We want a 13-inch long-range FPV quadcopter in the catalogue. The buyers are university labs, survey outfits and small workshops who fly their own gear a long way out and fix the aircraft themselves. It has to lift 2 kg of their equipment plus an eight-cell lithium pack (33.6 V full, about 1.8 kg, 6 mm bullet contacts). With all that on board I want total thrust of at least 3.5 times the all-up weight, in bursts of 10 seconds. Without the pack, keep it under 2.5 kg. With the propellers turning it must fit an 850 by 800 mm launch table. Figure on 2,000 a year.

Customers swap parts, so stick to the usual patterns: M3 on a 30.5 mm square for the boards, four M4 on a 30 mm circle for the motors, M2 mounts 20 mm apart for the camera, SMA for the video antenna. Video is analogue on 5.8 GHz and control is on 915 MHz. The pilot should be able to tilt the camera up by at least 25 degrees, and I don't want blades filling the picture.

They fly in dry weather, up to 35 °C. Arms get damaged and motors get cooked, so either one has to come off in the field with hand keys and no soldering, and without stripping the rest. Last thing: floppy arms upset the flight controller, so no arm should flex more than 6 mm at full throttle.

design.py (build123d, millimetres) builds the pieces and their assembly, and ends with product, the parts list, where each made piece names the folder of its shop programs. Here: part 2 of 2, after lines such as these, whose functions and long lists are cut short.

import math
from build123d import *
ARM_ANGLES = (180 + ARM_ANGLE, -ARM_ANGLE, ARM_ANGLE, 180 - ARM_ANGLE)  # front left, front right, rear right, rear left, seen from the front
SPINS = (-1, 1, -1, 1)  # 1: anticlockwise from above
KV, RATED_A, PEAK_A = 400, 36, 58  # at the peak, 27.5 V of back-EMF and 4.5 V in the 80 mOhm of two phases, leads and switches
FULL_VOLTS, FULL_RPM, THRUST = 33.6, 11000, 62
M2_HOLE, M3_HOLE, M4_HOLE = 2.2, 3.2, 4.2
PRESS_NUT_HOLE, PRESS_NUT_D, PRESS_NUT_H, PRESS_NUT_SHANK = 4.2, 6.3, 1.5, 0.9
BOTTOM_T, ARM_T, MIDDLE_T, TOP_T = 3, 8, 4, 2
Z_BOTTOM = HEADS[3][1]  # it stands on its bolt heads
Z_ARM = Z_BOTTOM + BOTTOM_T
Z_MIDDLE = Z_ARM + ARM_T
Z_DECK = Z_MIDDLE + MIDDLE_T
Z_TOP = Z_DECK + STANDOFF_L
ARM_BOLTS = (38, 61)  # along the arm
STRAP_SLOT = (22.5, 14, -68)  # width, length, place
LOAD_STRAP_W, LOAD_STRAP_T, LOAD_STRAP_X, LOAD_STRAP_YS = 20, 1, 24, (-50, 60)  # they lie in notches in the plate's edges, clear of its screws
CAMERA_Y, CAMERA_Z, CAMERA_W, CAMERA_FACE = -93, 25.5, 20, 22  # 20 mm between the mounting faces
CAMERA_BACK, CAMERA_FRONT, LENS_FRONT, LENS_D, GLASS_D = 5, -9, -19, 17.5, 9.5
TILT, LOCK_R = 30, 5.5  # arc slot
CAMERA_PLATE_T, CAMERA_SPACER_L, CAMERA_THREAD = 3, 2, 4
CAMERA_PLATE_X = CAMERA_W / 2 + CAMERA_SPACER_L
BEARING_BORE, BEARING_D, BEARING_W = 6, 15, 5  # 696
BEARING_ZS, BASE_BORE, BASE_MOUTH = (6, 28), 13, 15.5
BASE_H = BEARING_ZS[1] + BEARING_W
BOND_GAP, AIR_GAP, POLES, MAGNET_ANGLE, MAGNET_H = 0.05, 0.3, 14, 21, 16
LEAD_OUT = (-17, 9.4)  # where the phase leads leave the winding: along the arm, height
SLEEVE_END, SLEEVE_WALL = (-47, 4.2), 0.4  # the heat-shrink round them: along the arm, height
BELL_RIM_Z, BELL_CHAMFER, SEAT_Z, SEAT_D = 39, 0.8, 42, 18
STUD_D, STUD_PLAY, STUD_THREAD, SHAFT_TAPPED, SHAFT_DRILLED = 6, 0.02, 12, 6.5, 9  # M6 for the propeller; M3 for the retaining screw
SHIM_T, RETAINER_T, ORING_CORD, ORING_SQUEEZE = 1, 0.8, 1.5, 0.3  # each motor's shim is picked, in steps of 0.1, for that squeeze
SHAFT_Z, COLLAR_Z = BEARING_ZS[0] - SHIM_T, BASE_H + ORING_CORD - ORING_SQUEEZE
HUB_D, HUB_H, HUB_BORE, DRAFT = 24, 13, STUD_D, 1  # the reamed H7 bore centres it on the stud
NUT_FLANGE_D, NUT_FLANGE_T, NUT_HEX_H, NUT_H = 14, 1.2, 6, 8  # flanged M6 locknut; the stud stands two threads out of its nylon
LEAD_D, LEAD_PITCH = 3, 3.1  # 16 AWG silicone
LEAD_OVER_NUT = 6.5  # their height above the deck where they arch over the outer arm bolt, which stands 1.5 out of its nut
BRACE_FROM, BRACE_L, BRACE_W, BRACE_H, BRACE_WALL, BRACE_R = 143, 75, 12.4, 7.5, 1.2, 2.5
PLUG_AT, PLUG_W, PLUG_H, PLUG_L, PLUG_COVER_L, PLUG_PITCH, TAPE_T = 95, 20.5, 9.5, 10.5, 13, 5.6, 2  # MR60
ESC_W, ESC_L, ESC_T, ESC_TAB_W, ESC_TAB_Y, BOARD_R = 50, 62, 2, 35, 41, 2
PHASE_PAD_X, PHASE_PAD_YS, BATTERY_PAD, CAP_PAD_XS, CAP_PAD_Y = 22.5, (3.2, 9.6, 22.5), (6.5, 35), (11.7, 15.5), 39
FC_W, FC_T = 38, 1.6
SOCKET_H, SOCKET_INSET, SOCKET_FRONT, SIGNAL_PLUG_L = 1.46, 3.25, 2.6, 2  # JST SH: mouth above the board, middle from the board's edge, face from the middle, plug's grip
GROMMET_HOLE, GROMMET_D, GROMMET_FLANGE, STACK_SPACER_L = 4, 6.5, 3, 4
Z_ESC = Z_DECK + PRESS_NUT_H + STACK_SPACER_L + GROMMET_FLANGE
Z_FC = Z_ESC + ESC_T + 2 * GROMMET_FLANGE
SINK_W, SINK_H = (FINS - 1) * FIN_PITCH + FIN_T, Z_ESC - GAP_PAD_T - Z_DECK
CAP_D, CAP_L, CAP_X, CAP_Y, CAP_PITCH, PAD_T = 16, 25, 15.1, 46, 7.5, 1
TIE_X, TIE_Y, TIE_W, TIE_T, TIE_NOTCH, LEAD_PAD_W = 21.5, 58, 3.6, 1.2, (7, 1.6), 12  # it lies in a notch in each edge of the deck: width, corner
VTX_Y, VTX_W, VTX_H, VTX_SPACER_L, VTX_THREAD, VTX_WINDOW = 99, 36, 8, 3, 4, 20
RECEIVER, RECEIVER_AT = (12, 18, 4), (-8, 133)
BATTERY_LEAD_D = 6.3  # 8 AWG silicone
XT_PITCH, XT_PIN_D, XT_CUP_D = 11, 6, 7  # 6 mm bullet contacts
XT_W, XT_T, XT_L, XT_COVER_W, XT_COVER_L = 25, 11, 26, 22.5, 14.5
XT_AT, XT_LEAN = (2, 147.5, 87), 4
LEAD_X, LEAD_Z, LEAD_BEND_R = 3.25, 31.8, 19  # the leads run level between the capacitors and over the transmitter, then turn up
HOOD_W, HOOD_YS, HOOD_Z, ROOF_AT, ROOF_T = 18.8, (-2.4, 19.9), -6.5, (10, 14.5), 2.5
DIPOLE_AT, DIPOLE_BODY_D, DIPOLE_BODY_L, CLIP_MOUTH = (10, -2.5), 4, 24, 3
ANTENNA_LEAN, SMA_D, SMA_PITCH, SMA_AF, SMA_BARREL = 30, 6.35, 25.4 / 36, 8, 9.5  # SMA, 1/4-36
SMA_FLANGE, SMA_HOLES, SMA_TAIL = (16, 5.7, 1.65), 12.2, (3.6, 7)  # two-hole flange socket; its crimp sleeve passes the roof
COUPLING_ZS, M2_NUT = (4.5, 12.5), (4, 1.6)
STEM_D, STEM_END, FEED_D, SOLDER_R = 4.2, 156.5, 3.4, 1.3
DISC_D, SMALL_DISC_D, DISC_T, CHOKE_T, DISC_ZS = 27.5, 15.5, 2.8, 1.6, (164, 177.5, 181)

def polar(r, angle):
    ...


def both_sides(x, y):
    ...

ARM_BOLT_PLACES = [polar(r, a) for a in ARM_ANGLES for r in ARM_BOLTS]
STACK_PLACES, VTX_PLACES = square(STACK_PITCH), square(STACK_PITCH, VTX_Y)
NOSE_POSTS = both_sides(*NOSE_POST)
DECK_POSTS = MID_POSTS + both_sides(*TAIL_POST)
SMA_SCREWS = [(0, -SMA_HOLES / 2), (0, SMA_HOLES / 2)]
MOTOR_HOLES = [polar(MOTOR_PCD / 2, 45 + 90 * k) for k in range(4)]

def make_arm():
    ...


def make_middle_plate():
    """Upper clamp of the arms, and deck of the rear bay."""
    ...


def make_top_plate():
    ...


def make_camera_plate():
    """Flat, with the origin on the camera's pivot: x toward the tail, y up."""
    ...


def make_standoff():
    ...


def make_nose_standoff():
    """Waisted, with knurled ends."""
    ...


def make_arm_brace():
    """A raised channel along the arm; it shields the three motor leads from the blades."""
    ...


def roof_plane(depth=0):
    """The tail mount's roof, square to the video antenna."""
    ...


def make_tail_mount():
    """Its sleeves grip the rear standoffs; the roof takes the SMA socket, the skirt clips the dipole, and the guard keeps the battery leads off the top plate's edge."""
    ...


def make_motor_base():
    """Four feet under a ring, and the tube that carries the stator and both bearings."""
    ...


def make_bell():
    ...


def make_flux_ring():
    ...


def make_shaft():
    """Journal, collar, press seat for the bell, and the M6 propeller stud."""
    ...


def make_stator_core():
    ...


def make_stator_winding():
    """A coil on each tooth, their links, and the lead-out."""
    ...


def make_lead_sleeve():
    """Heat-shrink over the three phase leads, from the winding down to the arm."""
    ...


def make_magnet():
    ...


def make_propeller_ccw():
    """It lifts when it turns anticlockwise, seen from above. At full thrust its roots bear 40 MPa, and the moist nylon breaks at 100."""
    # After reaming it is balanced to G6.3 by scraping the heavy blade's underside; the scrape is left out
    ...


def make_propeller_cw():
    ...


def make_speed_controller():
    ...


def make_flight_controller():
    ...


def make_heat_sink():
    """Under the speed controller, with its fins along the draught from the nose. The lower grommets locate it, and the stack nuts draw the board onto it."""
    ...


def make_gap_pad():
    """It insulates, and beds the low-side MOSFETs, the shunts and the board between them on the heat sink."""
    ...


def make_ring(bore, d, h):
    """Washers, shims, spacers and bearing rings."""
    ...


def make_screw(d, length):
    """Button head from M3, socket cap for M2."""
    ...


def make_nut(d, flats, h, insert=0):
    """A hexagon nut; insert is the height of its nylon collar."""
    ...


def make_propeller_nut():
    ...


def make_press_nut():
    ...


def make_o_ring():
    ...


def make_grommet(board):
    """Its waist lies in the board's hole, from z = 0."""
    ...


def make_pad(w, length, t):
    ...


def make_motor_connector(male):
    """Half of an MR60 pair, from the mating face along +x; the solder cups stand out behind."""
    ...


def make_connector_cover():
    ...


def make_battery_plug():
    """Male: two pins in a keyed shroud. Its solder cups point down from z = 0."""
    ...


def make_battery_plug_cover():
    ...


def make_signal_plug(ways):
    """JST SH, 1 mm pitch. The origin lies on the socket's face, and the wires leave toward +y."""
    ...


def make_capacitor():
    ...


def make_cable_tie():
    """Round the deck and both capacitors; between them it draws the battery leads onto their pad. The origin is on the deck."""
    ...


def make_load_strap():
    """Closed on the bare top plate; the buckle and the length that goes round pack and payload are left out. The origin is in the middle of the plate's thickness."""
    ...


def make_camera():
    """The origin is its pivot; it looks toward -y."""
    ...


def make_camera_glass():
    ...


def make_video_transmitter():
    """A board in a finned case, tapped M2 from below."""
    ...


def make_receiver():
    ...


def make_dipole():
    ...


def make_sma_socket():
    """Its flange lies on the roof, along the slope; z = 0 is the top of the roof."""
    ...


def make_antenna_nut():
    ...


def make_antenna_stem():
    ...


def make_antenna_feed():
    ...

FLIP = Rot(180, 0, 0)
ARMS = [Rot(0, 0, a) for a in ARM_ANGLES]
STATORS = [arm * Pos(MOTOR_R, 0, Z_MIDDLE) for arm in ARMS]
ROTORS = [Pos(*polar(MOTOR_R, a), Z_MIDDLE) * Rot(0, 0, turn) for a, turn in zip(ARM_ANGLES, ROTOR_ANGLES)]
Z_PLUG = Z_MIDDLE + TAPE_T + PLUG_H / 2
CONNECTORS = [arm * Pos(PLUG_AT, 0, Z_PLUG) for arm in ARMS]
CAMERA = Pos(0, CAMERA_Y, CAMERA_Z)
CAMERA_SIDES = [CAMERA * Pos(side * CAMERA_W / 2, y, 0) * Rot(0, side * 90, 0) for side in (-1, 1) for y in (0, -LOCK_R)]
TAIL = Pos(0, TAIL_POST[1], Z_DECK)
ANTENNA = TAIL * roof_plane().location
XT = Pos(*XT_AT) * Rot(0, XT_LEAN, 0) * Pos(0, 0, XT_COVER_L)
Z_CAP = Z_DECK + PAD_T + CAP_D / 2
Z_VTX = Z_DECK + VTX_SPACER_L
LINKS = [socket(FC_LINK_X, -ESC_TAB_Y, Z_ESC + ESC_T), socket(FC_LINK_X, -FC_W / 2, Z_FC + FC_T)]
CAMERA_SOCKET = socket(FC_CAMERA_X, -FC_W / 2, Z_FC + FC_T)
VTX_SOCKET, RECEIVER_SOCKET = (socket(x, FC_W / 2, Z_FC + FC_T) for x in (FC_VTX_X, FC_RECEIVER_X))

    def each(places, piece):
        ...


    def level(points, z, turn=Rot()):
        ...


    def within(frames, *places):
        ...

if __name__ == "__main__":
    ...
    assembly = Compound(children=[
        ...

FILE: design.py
        *each(within(ARMS, Pos(0, 0, Z_ARM)), make_arm()),  # Arm
        Pos(0, 0, Z_MIDDLE) * make_middle_plate(),  # Middle plate-1
        Pos(0, 0, Z_TOP) * make_top_plate(),  # Top plate-1
        *each(level(ARM_BOLT_PLACES + STACK_PLACES, Z_DECK), make_press_nut()),  # Press nut
        *each(level(ARM_BOLT_PLACES, Z_BOTTOM, FLIP), make_screw(3, 18)),  # Arm bolt
        *each(level(DECK_POSTS, Z_DECK), make_standoff()),  # Standoff
        *each(level(NOSE_POSTS, Z_ARM), make_nose_standoff()),  # Nose standoff
        *each(level(DECK_POSTS, Z_MIDDLE, FLIP) + level(NOSE_POSTS, Z_BOTTOM, FLIP), make_screw(3, 10)),  # Standoff screw
        *each(level(DECK_POSTS + NOSE_POSTS, Z_TOP + TOP_T), make_screw(3, 8)),  # Top screw
        *each(level([(0, y) for y in LOAD_STRAP_YS], Z_TOP + TOP_T / 2), make_load_strap()),  # Load strap
        *each(within(ARMS, Pos(BRACE_FROM, 0, Z_MIDDLE)), make_arm_brace()),  # Arm brace

        *each(STATORS, make_motor_base()),  # Motor base
        *each(within(STATORS, *level(MOTOR_HOLES, -ARM_T, FLIP)), make_screw(4, 14)),  # Motor screw
        *each(STATORS, make_stator_core()),  # Stator core
        *each(STATORS, make_stator_winding()),  # Stator winding
        *each(STATORS, make_lead_sleeve()),  # Lead sleeve
        *each(within(STATORS, *[Pos(0, 0, z) for z in BEARING_ZS]), make_ring(9.3, BEARING_D, BEARING_W)),  # Bearing outer ring
        *each(within(ROTORS, *[Pos(0, 0, z) for z in BEARING_ZS]), make_ring(BEARING_BORE, 8.9, BEARING_W)),  # Bearing inner ring
        *each(ROTORS, make_shaft()),  # Shaft
        *each(ROTORS, make_bell()),  # Bell
        *each(ROTORS, make_flux_ring()),  # Flux ring
        *each(within(ROTORS, *PolarLocations(0, POLES, start_angle=-MAGNET_ANGLE / 2)), make_magnet()),  # Magnet
        *each(within(ROTORS, Pos(0, 0, SHAFT_Z)), make_ring(6.1, 8.6, SHIM_T)),  # Shim
        *each(within(ROTORS, Pos(0, 0, (BASE_H + COLLAR_Z) / 2)), make_o_ring()),  # Preload ring
        *each(within(ROTORS, Pos(0, 0, SHAFT_Z - RETAINER_T)), make_ring(M3_HOLE, 9, RETAINER_T)),  # Retaining washer
        *each(within(ROTORS, Pos(0, 0, SHAFT_Z - RETAINER_T) * FLIP), make_screw(3, 6)),  # Retaining screw
        *each(within(ROTORS[0::2], Pos(0, 0, SEAT_Z)), make_propeller_cw()),  # Propeller CW
        *each(within(ROTORS[1::2], Pos(0, 0, SEAT_Z)), make_propeller_ccw()),  # Propeller CCW
        *each(within(ROTORS, Pos(0, 0, SEAT_Z + HUB_H)), make_propeller_nut()),  # Propeller nut

        *each(within(ARMS, Pos(PLUG_AT - PLUG_L - 1, 0, Z_MIDDLE)), make_pad(2 * PLUG_L - 1, 12, TAPE_T)),  # Connector tape
        *each(CONNECTORS, make_motor_connector(True)),  # Motor plug
        *each(within(CONNECTORS, Rot(0, 0, 180)), make_motor_connector(False)),  # Motor socket
        *each(within(CONNECTORS, Pos(PLUG_L, 0, 0), Rot(0, 0, 180) * Pos(PLUG_L, 0, 0)), make_connector_cover()),  # Connector cover

        *each(level(STACK_PLACES, Z_MIDDLE, FLIP), make_screw(3, 30)),  # Stack screw
        *each(level(STACK_PLACES, Z_DECK + PRESS_NUT_H), make_ring(M3_HOLE, 6, STACK_SPACER_L)),  # Stack spacer
        Pos(0, 0, Z_DECK) * make_heat_sink(),  # Heat sink-1
        Pos(0, 0, Z_DECK + SINK_H) * make_gap_pad(),  # Gap pad-1
        Pos(0, 0, Z_ESC) * make_speed_controller(),  # Speed controller-1
        *each(level(STACK_PLACES, Z_ESC), make_grommet(ESC_T)),  # Lower grommet
        Pos(0, 0, Z_FC) * make_flight_controller(),  # Flight controller-1
        *each(level(STACK_PLACES, Z_FC), make_grommet(FC_T)),  # Upper grommet
        *each(level(STACK_PLACES, Z_FC + FC_T + GROMMET_FLANGE), make_nut(3, 5.5, 2.4, 1.6)),  # Stack nut
        *each(LINKS, make_signal_plug(8)),  # Link plug
        CAMERA_SOCKET * make_signal_plug(3),  # Camera plug-1
        RECEIVER_SOCKET * make_signal_plug(4),  # Radio plug-1
        VTX_SOCKET * make_signal_plug(5),  # Video plug-1
        *each(level([*both_sides(CAP_X, CAP_Y + CAP_L / 2), RECEIVER_AT], Z_DECK), make_pad(10, 18, PAD_T)),  # Mounting tape
        *each(level(both_sides(CAP_X, CAP_Y), Z_CAP, Rot(-90, 0, 0)), make_capacitor()),  # Capacitor
        Pos(0, TIE_Y, Z_DECK) * make_pad(LEAD_PAD_W, LEAD_PAD_W, LEAD_Z - BATTERY_LEAD_D / 2 - Z_DECK),  # Lead pad-1
        Pos(0, TIE_Y, Z_DECK) * make_cable_tie(),  # Cable tie-1
        XT * make_battery_plug(),  # Battery plug-1
        XT * make_battery_plug_cover(),  # Battery plug cover-1

        *each([CAMERA * Pos(x, 0, 0) * Plane.YZ.location for x in (-CAMERA_PLATE_X - CAMERA_PLATE_T, CAMERA_PLATE_X)], make_camera_plate()),  # Camera plate
        CAMERA * make_camera(),  # Camera-1
        CAMERA * make_camera_glass(),  # Camera glass-1
        *each(CAMERA_SIDES, make_ring(M2_HOLE, 4.5, CAMERA_SPACER_L)),  # Camera spacer
        *each(within(CAMERA_SIDES, Pos(0, 0, CAMERA_SPACER_L + CAMERA_PLATE_T)), make_screw(2, 8)),  # Camera screw

        Pos(0, VTX_Y, Z_VTX) * make_video_transmitter(),  # Video transmitter-1
        *each(level(VTX_PLACES, Z_DECK), make_ring(M2_HOLE, 4.5, VTX_SPACER_L)),  # Transmitter spacer
        *each(level(VTX_PLACES, Z_MIDDLE, FLIP), make_screw(2, 10)),  # Transmitter screw
        Pos(*RECEIVER_AT, Z_DECK + PAD_T) * make_receiver(),  # Receiver-1
        TAIL * make_tail_mount(),  # Tail mount-1
        TAIL * Pos(0, *DIPOLE_AT) * make_dipole(),  # Dipole-1
        ANTENNA * make_sma_socket(),  # SMA socket-1
        *each(within([ANTENNA], *level(SMA_SCREWS, SMA_FLANGE[2])), make_screw(2, 8)),  # SMA screw
        *each(within([ANTENNA], *level(SMA_SCREWS, -ROOF_T - M2_NUT[1], Rot(0, 0, 30))), make_nut(2, *M2_NUT)),  # SMA nut
        ANTENNA * make_antenna_nut(),  # Antenna connector-1
        ANTENNA * make_antenna_stem(),  # Antenna stem-1
        ANTENNA * make_antenna_feed(),  # Antenna feed-1
        ANTENNA * Pos(0, 0, DISC_ZS[0]) * make_ring(FEED_D, SMALL_DISC_D, CHOKE_T),  # Antenna choke-1
        *each(within([ANTENNA], *[Pos(0, 0, z) for z in DISC_ZS[1:]]), make_ring(FEED_D, DISC_D, DISC_T)),  # Antenna disc
    ])

    # ------------------------------------------------------------ product

    ROTOR_NAMES = ("front left rotor", "front right rotor", "rear right rotor", "rear left rotor")
    PROPELLERS = ("Propeller CW-1", "Propeller CCW-1", "Propeller CW-2", "Propeller CCW-2")
    ABOVE, BELOW = [0, 0, 1], [0, 0, -1]
    ANTENNA_WAY = list(roof_plane().z_dir)
    NM_PER_A = 60 / (2 * math.pi * KV)
    WIRE_COLOURS = {"black": "#1c1c1e", "red": "#e8202a", "white": "#e8e8e8", "yellow": "#f0c818", "green": "#2a9a4a"}

    def names(piece, count, group=0):
        """The copies of a piece that comes count at a time."""
        return [f"{piece}-{group * count + k + 1}" for k in range(count)]

    def put(copies, way, travel):
        return {"put": [copies] if isinstance(copies, str) else copies, "from": way, "travel": travel}

    def thread(male, d, pitch, start, end):
        return {"male": male, "d": d, "pitch": pitch, "from": list(start), "to": list(end)}

    def via(frame, point, way, body="frame"):
        """A cable's waypoint, given in a frame."""
        start = (frame * Pos(*point)).position
        return [body, list(start), list(((frame * Pos(*point) * Pos(*way)).position - start).normalized())]

    def cable(d, colour, *through):
        return {"d": d, "finish": f"{WIRE_COLOURS[colour]} plastic", "through": list(through)}

    def rotor_copies(k):
        single = ("Shaft", "Bell", "Flux ring", "Shim", "Preload ring", "Retaining washer", "Retaining screw", "Propeller nut")
        return [f"{piece}-{k + 1}" for piece in single] + names("Magnet", POLES, k) + names("Bearing inner ring", 2, k) + [PROPELLERS[k]]

    def arm_joins(k):
        n = k + 1
        return [*[[ring, f"Motor base-{n}", "press"] for ring in names("Bearing outer ring", 2, k)],  # with retaining compound
                *[[magnet, f"Flux ring-{n}", "glue"] for magnet in names("Magnet", POLES, k)],
                [f"Stator core-{n}", f"Motor base-{n}", "glue"], [f"Shaft-{n}", f"Bell-{n}", "press"], [f"Flux ring-{n}", f"Bell-{n}", "press"],
                [f"Retaining screw-{n}", f"Shaft-{n}", "glue"],  # threadlocker, which a key undoes
                [f"Arm brace-{n}", f"Arm-{n}", "glue"],  # adhesive film, which peels off for a motor change
                [f"Connector tape-{n}", f"Arm-{n}", "glue"], [f"Motor socket-{n}", f"Connector tape-{n}", "glue"]]

    def motor_steps(k):
        n = k + 1
        lower, upper = zip(names("Bearing outer ring", 2, k), names("Bearing inner ring", 2, k))
        # Once its magnets have set, the rotor is spun and balanced to G6.3 with epoxy putty in the ring's lip below them; the putty is left out
        return [{"group": f"rotor {n}", "steps": [
                    {"put": [f"Bell-{n}"]}, *[put(copies, BELOW, 40) for copies in (f"Shaft-{n}", f"Flux ring-{n}", names("Magnet", POLES, k), f"Preload ring-{n}")]]},
                {"group": f"motor {n}", "steps": [
                    {"put": [f"Motor base-{n}"]}, put(list(lower), BELOW, 20), put(list(upper), ABOVE, 15), put([f"Stator core-{n}", f"Stator winding-{n}", f"Lead sleeve-{n}"], ABOVE, 35),
                    put(f"@rotor {n}", ABOVE, 40), *[put(f"{piece}-{n}", BELOW, 20) for piece in ("Shim", "Retaining washer", "Retaining screw")]]},
                put(f"@motor {n}", ABOVE, 20), put(names("Motor screw", 4, k), BELOW, 20), put(f"Arm brace-{n}", ABOVE, 15), put(f"Connector tape-{n}", ABOVE, 15),
                put([f"Motor plug-{n}", f"Motor socket-{n}", *names("Connector cover", 2, k)], ABOVE, 20)]

    def phase_leads(k):
        """Three leads from the winding to the plug, and three from the socket to the speed controller's pads."""
        arm, (sx, sy), leads = ARMS[k], [math.copysign(1, v) for v in polar(1, ARM_ANGLES[k])], []
        inward, lying, cup = (-1, 0, 0), Z_MIDDLE + BRACE_H - BRACE_WALL - LEAD_D / 2 - 0.3, PLUG_L + 4
        downhill = (SLEEVE_END[0] - LEAD_OUT[0], 0, SLEEVE_END[1] - LEAD_OUT[1])
        for j, pad_y in zip((-1, 0, 1), PHASE_PAD_YS):
            near, wide = j * sx * sy * LEAD_PITCH, j * sx * sy * PLUG_PITCH
            leads.append(cable(LEAD_D, "black",
                               *[via(STATORS[k], (along, near, height), downhill) for along, height in (LEAD_OUT, SLEEVE_END)],
                               via(arm, (BRACE_FROM + BRACE_L + 1, near, lying), inward), via(arm, (BRACE_FROM - 1, near, lying), inward),
                               via(arm, (PLUG_AT + PLUG_L + PLUG_COVER_L, wide, Z_PLUG), inward), via(arm, (PLUG_AT + cup, wide, Z_PLUG), inward)))
            leads.append(cable(LEAD_D, "black",
                               via(arm, (PLUG_AT - cup, wide, Z_PLUG), inward), via(arm, (PLUG_AT - PLUG_L - PLUG_COVER_L, wide, Z_PLUG), inward),
                               via(arm, (ARM_BOLTS[1], wide, Z_DECK + LEAD_OVER_NUT), (-1, 0, 0.5)),
                               via(Pos(), (sx * PHASE_PAD_X, sy * pad_y, Z_ESC + ESC_T + LEAD_D / 2 + 0.3), (-0.75 * sx, -sy, -0.05))))
        return leads

    def battery_lead(side, colour):
        back, x, z, bend = (0, 1, 0), side * LEAD_X, Z_ESC + ESC_T + BATTERY_LEAD_D / 2 + 0.3, Pos(0, XT_AT[1] - LEAD_BEND_R, LEAD_Z + LEAD_BEND_R)
        return cable(BATTERY_LEAD_D, colour, via(Pos(), (side * BATTERY_PAD[0], BATTERY_PAD[1], z), (-0.2 * side, 1, 0)), via(Pos(), (x, TIE_Y - LEAD_PAD_W / 2, LEAD_Z), back),
                     *[via(bend * Rot(angle, 0, 0), (x, 0, -LEAD_BEND_R), back) for angle in (0, 45, 90)],
                     via(XT, (side * XT_PITCH / 2, 0, -XT_COVER_L), ABOVE), via(XT, (side * XT_PITCH / 2, 0, -5), ABOVE))

    def signal_leads():
        here, back, ahead = Pos(), (0, 1, 0), (0, -1, 0)
        rx_x, rx_y, rx_z = *RECEIVER_AT, Z_DECK + PAD_T + RECEIVER[2] / 2
        leaves = lambda plug, x: via(plug, (x, SIGNAL_PLUG_L - 0.5, 0), back)
        enters = lambda plug, x: via(plug, (x, SIGNAL_PLUG_L - 0.5, 0), ahead)
        rise = LINKS[1].position.Z - LINKS[0].position.Z
        leads = [cable(0.9, colour, leaves(LINKS[0], 3.5 - j), via(LINKS[0], (3.5 - j, SIGNAL_PLUG_L + rise / 2, rise / 2), ABOVE), via(LINKS[0], (3.5 - j, SIGNAL_PLUG_L, rise), ahead), enters(LINKS[1], 3.5 - j))
                 for j, colour in enumerate(("red", "black", "white", "white", "white", "white", "yellow", "green"))]
        leads += [cable(0.9, colour, via(CAMERA, (j - 1, CAMERA_BACK, 7), back, "camera"), via(here, (2 * j - 2, STRAP_SLOT[2], Z_TOP - 7), back), enters(CAMERA_SOCKET, 1 - j))
                  for j, colour in enumerate(("red", "black", "yellow"))]
        leads += [cable(0.9, colour, leaves(VTX_SOCKET, j - 2), via(here, (9 + j, TIE_Y, Z_TOP - 6), back), via(here, (9 + j, CAP_Y + CAP_L + 4, Z_TOP - 14), BELOW),
                        via(here, (9 + j, VTX_Y - VTX_W / 2, Z_VTX + 3), back))
                  for j, colour in enumerate(("red", "black", "black", "yellow", "green"))]
        leads += [cable(0.9, colour, leaves(RECEIVER_SOCKET, j - 1.5), via(here, (j - 15, TIE_Y, Z_TOP - 6), back), via(here, (j - 13, VTX_Y + 14, Z_VTX + VTX_H + 5), back),
                        via(here, (rx_x + j - 3, rx_y - 5, rx_z + RECEIVER[2] / 2), BELOW))
                  for j, colour in enumerate(("red", "black", "white", "yellow"))]
        leads += [cable(0.8, colour, via(here, (side * x, CAP_PAD_Y, Z_ESC), BELOW), via(here, (side * x, ESC_TAB_Y + 0.5, Z_ESC - 2.5), back),
                        via(here, (side * (CAP_X + pole * CAP_PITCH / 2 * math.cos(math.pi / 4)), CAP_Y, Z_CAP + pole * CAP_PITCH / 2 * math.sin(math.pi / 4)), back))
                  for side in (-1, 1) for x, pole, colour in zip(CAP_PAD_XS, (-1, 1), ("red", "black"))]
        leads.append(cable(1.8, "black", via(here, (4, VTX_Y + VTX_W / 2, Z_VTX + 3), back), via(TAIL, (0, HOOD_YS[0] - 1, 3), back), via(ANTENNA, (0, 0, -SMA_TAIL[1]), ABOVE)))
        leads.append(cable(1.1, "black", via(here, (rx_x + 4, rx_y + RECEIVER[1] / 2, rx_z), back), via(TAIL, (-2.2, HOOD_YS[0] + 1, 1), (0, 1, -0.3)), via(TAIL, (-2, DIPOLE_AT[0] - DIPOLE_BODY_D / 2, DIPOLE_AT[1]), back)))
        return leads

    PLATE = {"material": "aluminium 7075-T6", "finish": "black anodised"}
    NYLON = {"material": "PA6-GF30", "finish": "#45454a plastic"}
    STATOR = f"wound stator 4215 for a brushless outrunner motor, 12 slots, {KV} KV, {FULL_VOLTS} V {PEAK_A} A"
    MR60 = "MR60 three-pole motor connector pair with covers, 60 A"
    BATTERY_PLUG = "two-pole battery plug with cover, 6 mm gold bullet contacts, 150 A lasting, 250 A for 10 s"
    FPV_CAMERA = "FPV camera module, 20 mm mount with M2 brass inserts, 5 V 0.6 W"
    PAGODA = "pagoda antenna 5.8 GHz, SMA, 185 mm"

    product = {
        "name": "13-inch long-range FPV quadcopter",
        "yearly": 2000,
        "pieces": {
            "Bottom plate": {"folder": "bottom_plate", **PLATE},
            "Centre key": {"folder": "centre_key", **PLATE},
            "Arm": {"folder": "arm", **PLATE},
            "Middle plate": {"folder": "middle_plate", **PLATE, "material": "aluminium 6061-T6"},  # soft enough for the press nuts to clinch
            "Top plate": {"folder": "top_plate", **PLATE},
            "Camera plate": {"folder": "camera_plate", **PLATE},
            "Standoff": {"folder": "standoff", "material": "aluminium 6061-T6", "finish": "black anodised"},
            "Nose standoff": {"folder": "nose_standoff", "material": "aluminium 6061-T6", "finish": "black anodised"},
            "Arm brace": {"folder": "arm_brace", "material": "PC", "finish": "#4a4543 plastic"},  # a guard for the leads; it doesn't stiffen the arm
            "Tail mount": {"folder": "tail_mount", "material": "TPU", "finish": "black rubber"},
            "Motor base": {"folder": "motor_base", "material": "aluminium 6061-T6", "finish": "black anodised"},
            "Bell": {"folder": "bell", "material": "aluminium 7075-T6", "finish": "black anodised"},
            "Flux ring": {"folder": "flux_ring", "material": "structural steel S355", "finish": "black paint"},
            "Shaft": {"folder": "shaft", "material": "stainless steel 420", "finish": "stainless steel"},
            "Propeller CW": {"folder": "propeller_cw", **NYLON},
            "Propeller CCW": {"folder": "propeller_ccw", **NYLON},
            "Speed controller": {"folder": "speed_controller", "material": "FR4", "finish": "black plastic"},
            "Heat sink": {"folder": "heat_sink", "material": "aluminium 6063-T6", "finish": "black anodised"},
            "Gap pad": {"folder": "gap_pad", "material": "silicone", "finish": "grey rubber"},  # soft, tacky and ceramic-filled, 6 W/m K
            "Flight controller": {"folder": "flight_controller", "material": "FR4", "finish": "black plastic"},

            "Press nut": {"bought": "CLINCH M3", "finish": "blackened steel"},
            "Arm bolt": {"bought": "ISO7380 M3x18", "finish": "blackened steel"},
            "Standoff screw": {"bought": "ISO7380 M3x10", "finish": "blackened steel"},
            "Top screw": {"bought": "ISO7380 M3x8", "finish": "nickel"},
            "Motor screw": {"bought": "ISO7380 M4x14", "finish": "blackened steel"},
            "Retaining screw": {"bought": "ISO7380 M3x6"},
            "Stack screw": {"bought": "ISO7380 M3x30", "finish": "blackened steel"},
            "Camera screw": {"bought": "ISO4762 M2x8"},
            "Transmitter screw": {"bought": "ISO4762 M2x10", "finish": "blackened steel"},
            "Stack nut": {"bought": "ISO10511 M3"},
            "SMA screw": {"bought": "ISO4762 M2x8", "finish": "blackened steel"},
            "SMA nut": {"bought": "ISO4032 M2"},
            "Propeller nut": {"bought": "flanged nylon-insert locknut M6, 10 across flats, 8 high", "material": "steel", "finish": "blackened steel", "grams": 3.6,
                              "threads": [thread(False, STUD_D, 1, (0, 0, 0), (0, 0, NUT_H))]},
            "Bearing outer ring": {"bought": "BEARING 696"},
            "Bearing inner ring": {"bought": "BEARING 696"},
            "Preload ring": {"bought": "ORING 6x1.5"},
            "Shim": {"bought": "shim washer 6 x 8.6 x 1, brass, from a set of 0.8 to 1.4", "material": "brass", "finish": "brass", "grams": 0.24},
            "Retaining washer": {"bought": "large or penny washer ISO7093 M3, 9 x 0.8, zinc steel", "material": "steel", "finish": "zinc steel", "grams": 0.35},
            "Stator core": {"bought": STATOR, "material": "laminated silicon steel", "finish": "steel", "grams": 73},
            "Stator winding": {"bought": STATOR, "material": "enamelled copper", "finish": "copper", "grams": 48},
            "Lead sleeve": {"bought": STATOR, "material": "polyolefin heat-shrink", "finish": "black rubber", "grams": 0.3},
            "Magnet": {"bought": "arc magnet N52SH for a brushless motor rotor, 8 x 16 x 1.15", "material": "neodymium", "finish": "nickel", "grams": 1.1},
            "Stack spacer": {"bought": "aluminium round spacer M3 x 4, plain, outside 6", "material": "aluminium", "finish": "plain aluminium", "grams": 0.22},
            "Lower grommet": {"bought": "silicone damping grommet M3, 4 mm hole, 2 mm board", "material": "silicone", "finish": "black rubber", "grams": 0.2},
            "Upper grommet": {"bought": "silicone damping grommet M3, 4 mm hole, 1.6 mm board", "material": "silicone", "finish": "black rubber", "grams": 0.2},
            "Camera spacer": {"bought": "nylon spacer M2 x 2", "material": "PA6", "finish": "black plastic", "grams": 0.03},
            "Transmitter spacer": {"bought": "nylon spacer M2 x 3", "material": "PA6", "finish": "black plastic", "grams": 0.04},
            "Connector tape": {"bought": "double-sided acrylic foam tape pad 20 x 12 x 2", "material": "foam", "finish": "black rubber", "grams": 0.35},
            "Mounting tape": {"bought": "double-sided acrylic foam tape pad 18 x 10 x 1", "material": "foam", "finish": "black rubber", "grams": 0.15},
            "Lead pad": {"bought": "self-adhesive foam rubber block 12 x 12 x 12", "material": "foam", "finish": "black rubber", "grams": 0.3},
            "Cable tie": {"bought": "cable tie 3.6 x 200, nylon, 180 N", "material": "pa66", "finish": "black plastic", "grams": 0.8, "flexible": True},
            "Load strap": {"bought": "woven nylon battery strap with hook-and-loop end and metal buckle, 20 x 500, 1 thick", "material": "nylon", "finish": "black plastic", "grams": 12, "flexible": True},
            "Motor plug": {"bought": MR60, "material": "nylon, gold-plated brass", "finish": "#f5d216 plastic", "grams": 4},
            "Motor socket": {"bought": MR60, "material": "nylon, gold-plated brass", "finish": "#f5d216 plastic", "grams": 4},
            "Connector cover": {"bought": MR60, "material": "nylon", "finish": "#85858c plastic", "grams": 1.2},
            "Battery plug": {"bought": BATTERY_PLUG, "material": "nylon, gold-plated brass", "finish": "#3c3c40 plastic", "grams": 12},
            "Battery plug cover": {"bought": BATTERY_PLUG, "material": "nylon", "finish": "#3c3c40 plastic", "grams": 2},
            **{name: {"bought": f"JST SH crimp plug, {ways} ways", "material": "nylon", "finish": "white plastic", "grams": 0.02 * ways}
               for name, ways in (("Link plug", 8), ("Camera plug", 3), ("Radio plug", 4), ("Video plug", 5))},
            "Capacitor": {"bought": "electrolytic capacitor 1000 uF 50 V, 16 mOhm, 16 x 25", "material": "aluminium", "finish": "black plastic", "grams": 7.5},
            "Camera": {"bought": FPV_CAMERA, "material": "ABS", "finish": "black plastic", "grams": 11,
                       "threads": [thread(False, 2, 0.4, (side * CAMERA_W / 2, y, 0), (side * (CAMERA_W / 2 - CAMERA_THREAD), y, 0)) for side in (-1, 1) for y in (0, -LOCK_R)]},
            "Camera glass": {"bought": FPV_CAMERA, "material": "glass", "finish": "#141426 plastic", "grams": 0.1},
            "Video transmitter": {"bought": "video transmitter module 5.8 GHz with heat sink, 12 V 9 W", "material": "aluminium", "finish": "black anodised", "grams": 22,
                                  "threads": [thread(False, 2, 0.4, (x, y, 0), (x, y, VTX_THREAD)) for x, y in STACK_PLACES]},
            "Receiver": {"bought": "radio receiver module 915 MHz, sleeved, 5 V 0.5 W", "material": "FR4", "finish": "black plastic", "grams": 1.5},
            "Dipole": {"bought": "T dipole antenna 868 to 915 MHz", "material": "sheathed copper wire", "finish": "black plastic", "grams": 3.5},
            "SMA socket": {"bought": "SMA two-hole flange socket on a coaxial lead", "material": "brass", "finish": "brass", "grams": 3.5,
                           "threads": [thread(True, SMA_D, SMA_PITCH, (0, 0, SMA_FLANGE[2] + 1), (0, 0, SMA_BARREL))]},
            "Antenna connector": {"bought": PAGODA, "material": "brass", "finish": "brass", "grams": 2.5,
                                  "threads": [thread(False, SMA_D, SMA_PITCH, (0, 0, COUPLING_ZS[0]), (0, 0, SMA_BARREL))]},
            "Antenna stem": {"bought": PAGODA, "material": "sheathed coaxial cable", "finish": "black plastic", "grams": 8},
            "Antenna feed": {"bought": PAGODA, "material": "tinned copper", "finish": "tin", "grams": 1.2},
            "Antenna choke": {"bought": PAGODA, "material": "FR4", "finish": "#e8202a plastic", "grams": 0.6},
            "Antenna disc": {"bought": PAGODA, "material": "FR4", "finish": "#e8202a plastic", "grams": 2.5},
        },
        "bodies": {
            "frame": ["Bottom plate-1"],
            **{name: rotor_copies(k) for k, name in enumerate(ROTOR_NAMES)},
            "camera": ["Camera-1", "Camera glass-1", *names("Camera spacer", 4), *names("Camera screw", 4)],
        },
        "joins": [
            *[join for k in range(4) for join in arm_joins(k)],
            *[[nut, "Middle plate-1", "press"] for nut in names("Press nut", 12)],
            ["Tail mount-1", "Standoff-5", "press"], ["Tail mount-1", "Standoff-6", "press"], ["Dipole-1", "Tail mount-1", "snap"],
            # The cable tie is drawn tight round the middle plate and the load straps round the top plate, and the signal plugs grip their sockets: none is listed
            *[[tape, other, "glue"] for tape, held in zip(names("Mounting tape", 3), (*names("Capacitor", 2), "Receiver-1")) for other in ("Middle plate-1", held)],
            ["Lead pad-1", "Middle plate-1", "glue"],
        ],
        "joints": [
            *[{"name": name, "type": "hinge", "on": "frame", "moves": name, "at": list(ROTORS[k].position), "axis": [0, 0, SPINS[k]]} for k, name in enumerate(ROTOR_NAMES)],
            {"name": "camera tilt", "type": "hinge", "on": "frame", "moves": "camera", "at": list(CAMERA.position), "axis": [-1, 0, 0], "range": [0, TILT],
             "holds_by": ["Camera screw-1", "Camera plate-1"]},
        ],
        "stops": [{"joint": "camera tilt", "at": end, "between": ["Camera screw-2", "Camera plate-1"]} for end in (0, TILT)],
        "drives": [{"joint": name, "by": [f"Stator core-{k + 1}", names("Magnet", POLES, k)[0]], "rated": round(RATED_A * NM_PER_A, 2), "peak": round(PEAK_A * NM_PER_A, 2),
                    "speed": FULL_RPM * 6, "brake": False} for k, name in enumerate(ROTOR_NAMES)],
        "tools": [{"on": "Top plate-1", "at": [0, 0, Z_TOP + TOP_T], "payload_kg": 2}],
        "carries": [{"on": ["Top plate-1"], "newtons": 160}],  # battery and payload, 3.8 kg, at full thrust
        "balances": True,  # it flies

        # Battery rail: an eight-cell pack, not fitted, 29.6 V (33.6 V full). It gives 25 A in a loaded hover, 121 A with all four motors at their rated torque, and 230 A at full thrust,
        #   for 10 s. Plug (150 A, 250 A for 10 s) and 8 AWG leads (44 K warmer after those 10 s) go to the speed controller's planes.
        #   Two capacitors take the ripple, 13 A in a hover (1.4 W in both), and hold the rail to 39 V when full current is cut; two 5 kW surge diodes back them up.
        #   Each motor: one bridge of the speed controller (1.65 mOhm MOSFETs), three 16 AWG leads and a 60 A MR60 pair. Its 58 A peak is 47 A rms in each lead.
        #   There is no fuse, which would drop the aircraft. Each bridge has its own shunts and amplifier: its controller holds it to 58 A, and its comparator cuts the gates at 67 A.
        #   At the rated 36 A the board loses 40 W, and runs 50 K above the air on its heat sink (160 cm2 with the board's top, at 50 W/m2 K).
        #   There are no brakes or encoders: the controller senses back-EMF.
        #   The eight-way link takes the battery rail (0.4 A) to the flight controller, and carries four motor signals, the mean of the four currents, and telemetry. A divider warns of a low pack.
        # 12 V rail: a 3 A converter on the flight controller, 1 A at its socket; video transmitter (0.75 A) by a five-way plug, and from it a coaxial lead to the SMA socket.
        # 5 V rail: the same; camera (0.12 A) by a three-way plug; receiver (0.1 A) by a four-way plug, and from it a coaxial lead to the dipole.
        # 3.3 V rails: one on each board, for its processors, sensors and memory. USB feeds only the flight controller's, through a diode.
        # Stop: the radio's arming switch, or a lost link, cuts all four motor signals; pulling the plug isolates.
        # The power leads are soldered to their pads, and the battery plug stands on its own stiff leads.
        "cables": [*[lead for k in range(4) for lead in phase_leads(k)], battery_lead(1, "red"), battery_lead(-1, "black"), *signal_leads()],
        # Every screw that goes into metal takes threadlocker; only the rotors' retaining screws list it as a join
        "order": [
            {"put": ["Bottom plate-1"]}, put("Centre key-1", ABOVE, 20), put(names("Arm", 4), ABOVE, 20),
            {"group": "deck", "steps": [
                {"put": ["Middle plate-1"]}, put(names("Press nut", 12), ABOVE, 10), put(names("Stack screw", 4), BELOW, 35),
                put(names("Standoff", 6), ABOVE, 10), put(names("Standoff screw", 6), BELOW, 15),
                put(names("Transmitter spacer", 4), ABOVE, 40), put("Video transmitter-1", ABOVE, 40), put(names("Transmitter screw", 4), BELOW, 15)]},
            put("@deck", ABOVE, 20), put(names("Arm bolt", 8), BELOW, 25),
            *[step for k in range(4) for step in motor_steps(k)],
            put(names("Stack spacer", 4), ABOVE, 35), put("Heat sink-1", ABOVE, 35), put("Gap pad-1", ABOVE, 35),
            {"group": "speed controller", "steps": [{"put": ["Speed controller-1"]}, put(names("Lower grommet", 4), ABOVE, 12)]},
            put("@speed controller", ABOVE, 35),
            {"group": "flight controller", "steps": [{"put": ["Flight controller-1"]}, put(names("Upper grommet", 4), ABOVE, 12)]},
            put("@flight controller", ABOVE, 25), put(names("Stack nut", 4), ABOVE, 15),
            put([*names("Link plug", 2), "Camera plug-1"], [0, -1, 0], 6), put(["Radio plug-1", "Video plug-1"], [0, 1, 0], 6),
            put([*names("Mounting tape", 3), "Lead pad-1"], ABOVE, 40), put([*names("Capacitor", 2), "Receiver-1"], ABOVE, 40),
            put(["Battery plug-1", "Battery plug cover-1"], ABOVE, 20), {"put": ["Cable tie-1"], "in_place": "tied"},
            {"group": "tail", "steps": [
                {"put": ["Tail mount-1"]}, put(names("SMA nut", 2), BELOW, 25), put("SMA socket-1", ANTENNA_WAY, 15), put(names("SMA screw", 2), ANTENNA_WAY, 15),
                put("Dipole-1", BELOW, 12)]},
            put("@tail", ABOVE, 40),
            {"group": "camera bay", "steps": [
                {"put": ["Camera-1", "Camera glass-1"]},
                *[step for k, side in enumerate((-1, 1)) for step in (
                    put(names("Camera spacer", 2, k), [side, 0, 0], 10), put(f"Camera plate-{k + 1}", [side, 0, 0], 10), put(names("Camera screw", 2, k), [side, 0, 0], 12))]]},
            put("@camera bay", ABOVE, 50), put(names("Nose standoff", 2), ABOVE, 50), put(["Standoff screw-7", "Standoff screw-8"], BELOW, 15),
            put("Top plate-1", ABOVE, 20), put(names("Top screw", 8), ABOVE, 12),
            {"put": names("Load strap", 2), "in_place": "tied"},
            put(["Antenna connector-1", "Antenna stem-1", "Antenna feed-1", "Antenna choke-1", *names("Antenna disc", 2)], ANTENNA_WAY, 15),
            put(list(PROPELLERS), ABOVE, 30), put(names("Propeller nut", 4), ABOVE, 15),
        ],
        "show": [
            {"move": {"camera tilt": 25}, "seconds": 1},
            {"move": {name: 360 for name in ROTOR_NAMES}, "seconds": 1.2},
            {"move": {name: 2880 for name in ROTOR_NAMES}, "seconds": 3, "steady": True},
            {"move": {"camera tilt": 0, **{name: 3240 for name in ROTOR_NAMES}}, "seconds": 1.2},
        ],
        "spec": {
            "grams": 2020,
            "volts": FULL_VOLTS,
            "mates": [["Arm-1", "PCD 30"], ["Middle plate-1", "holes 30.5"]],
            "loads": [{"on": f"Motor base-{k + 1}", "newtons": THRUST, "way": ABOVE} for k in range(4)],
        },
    }
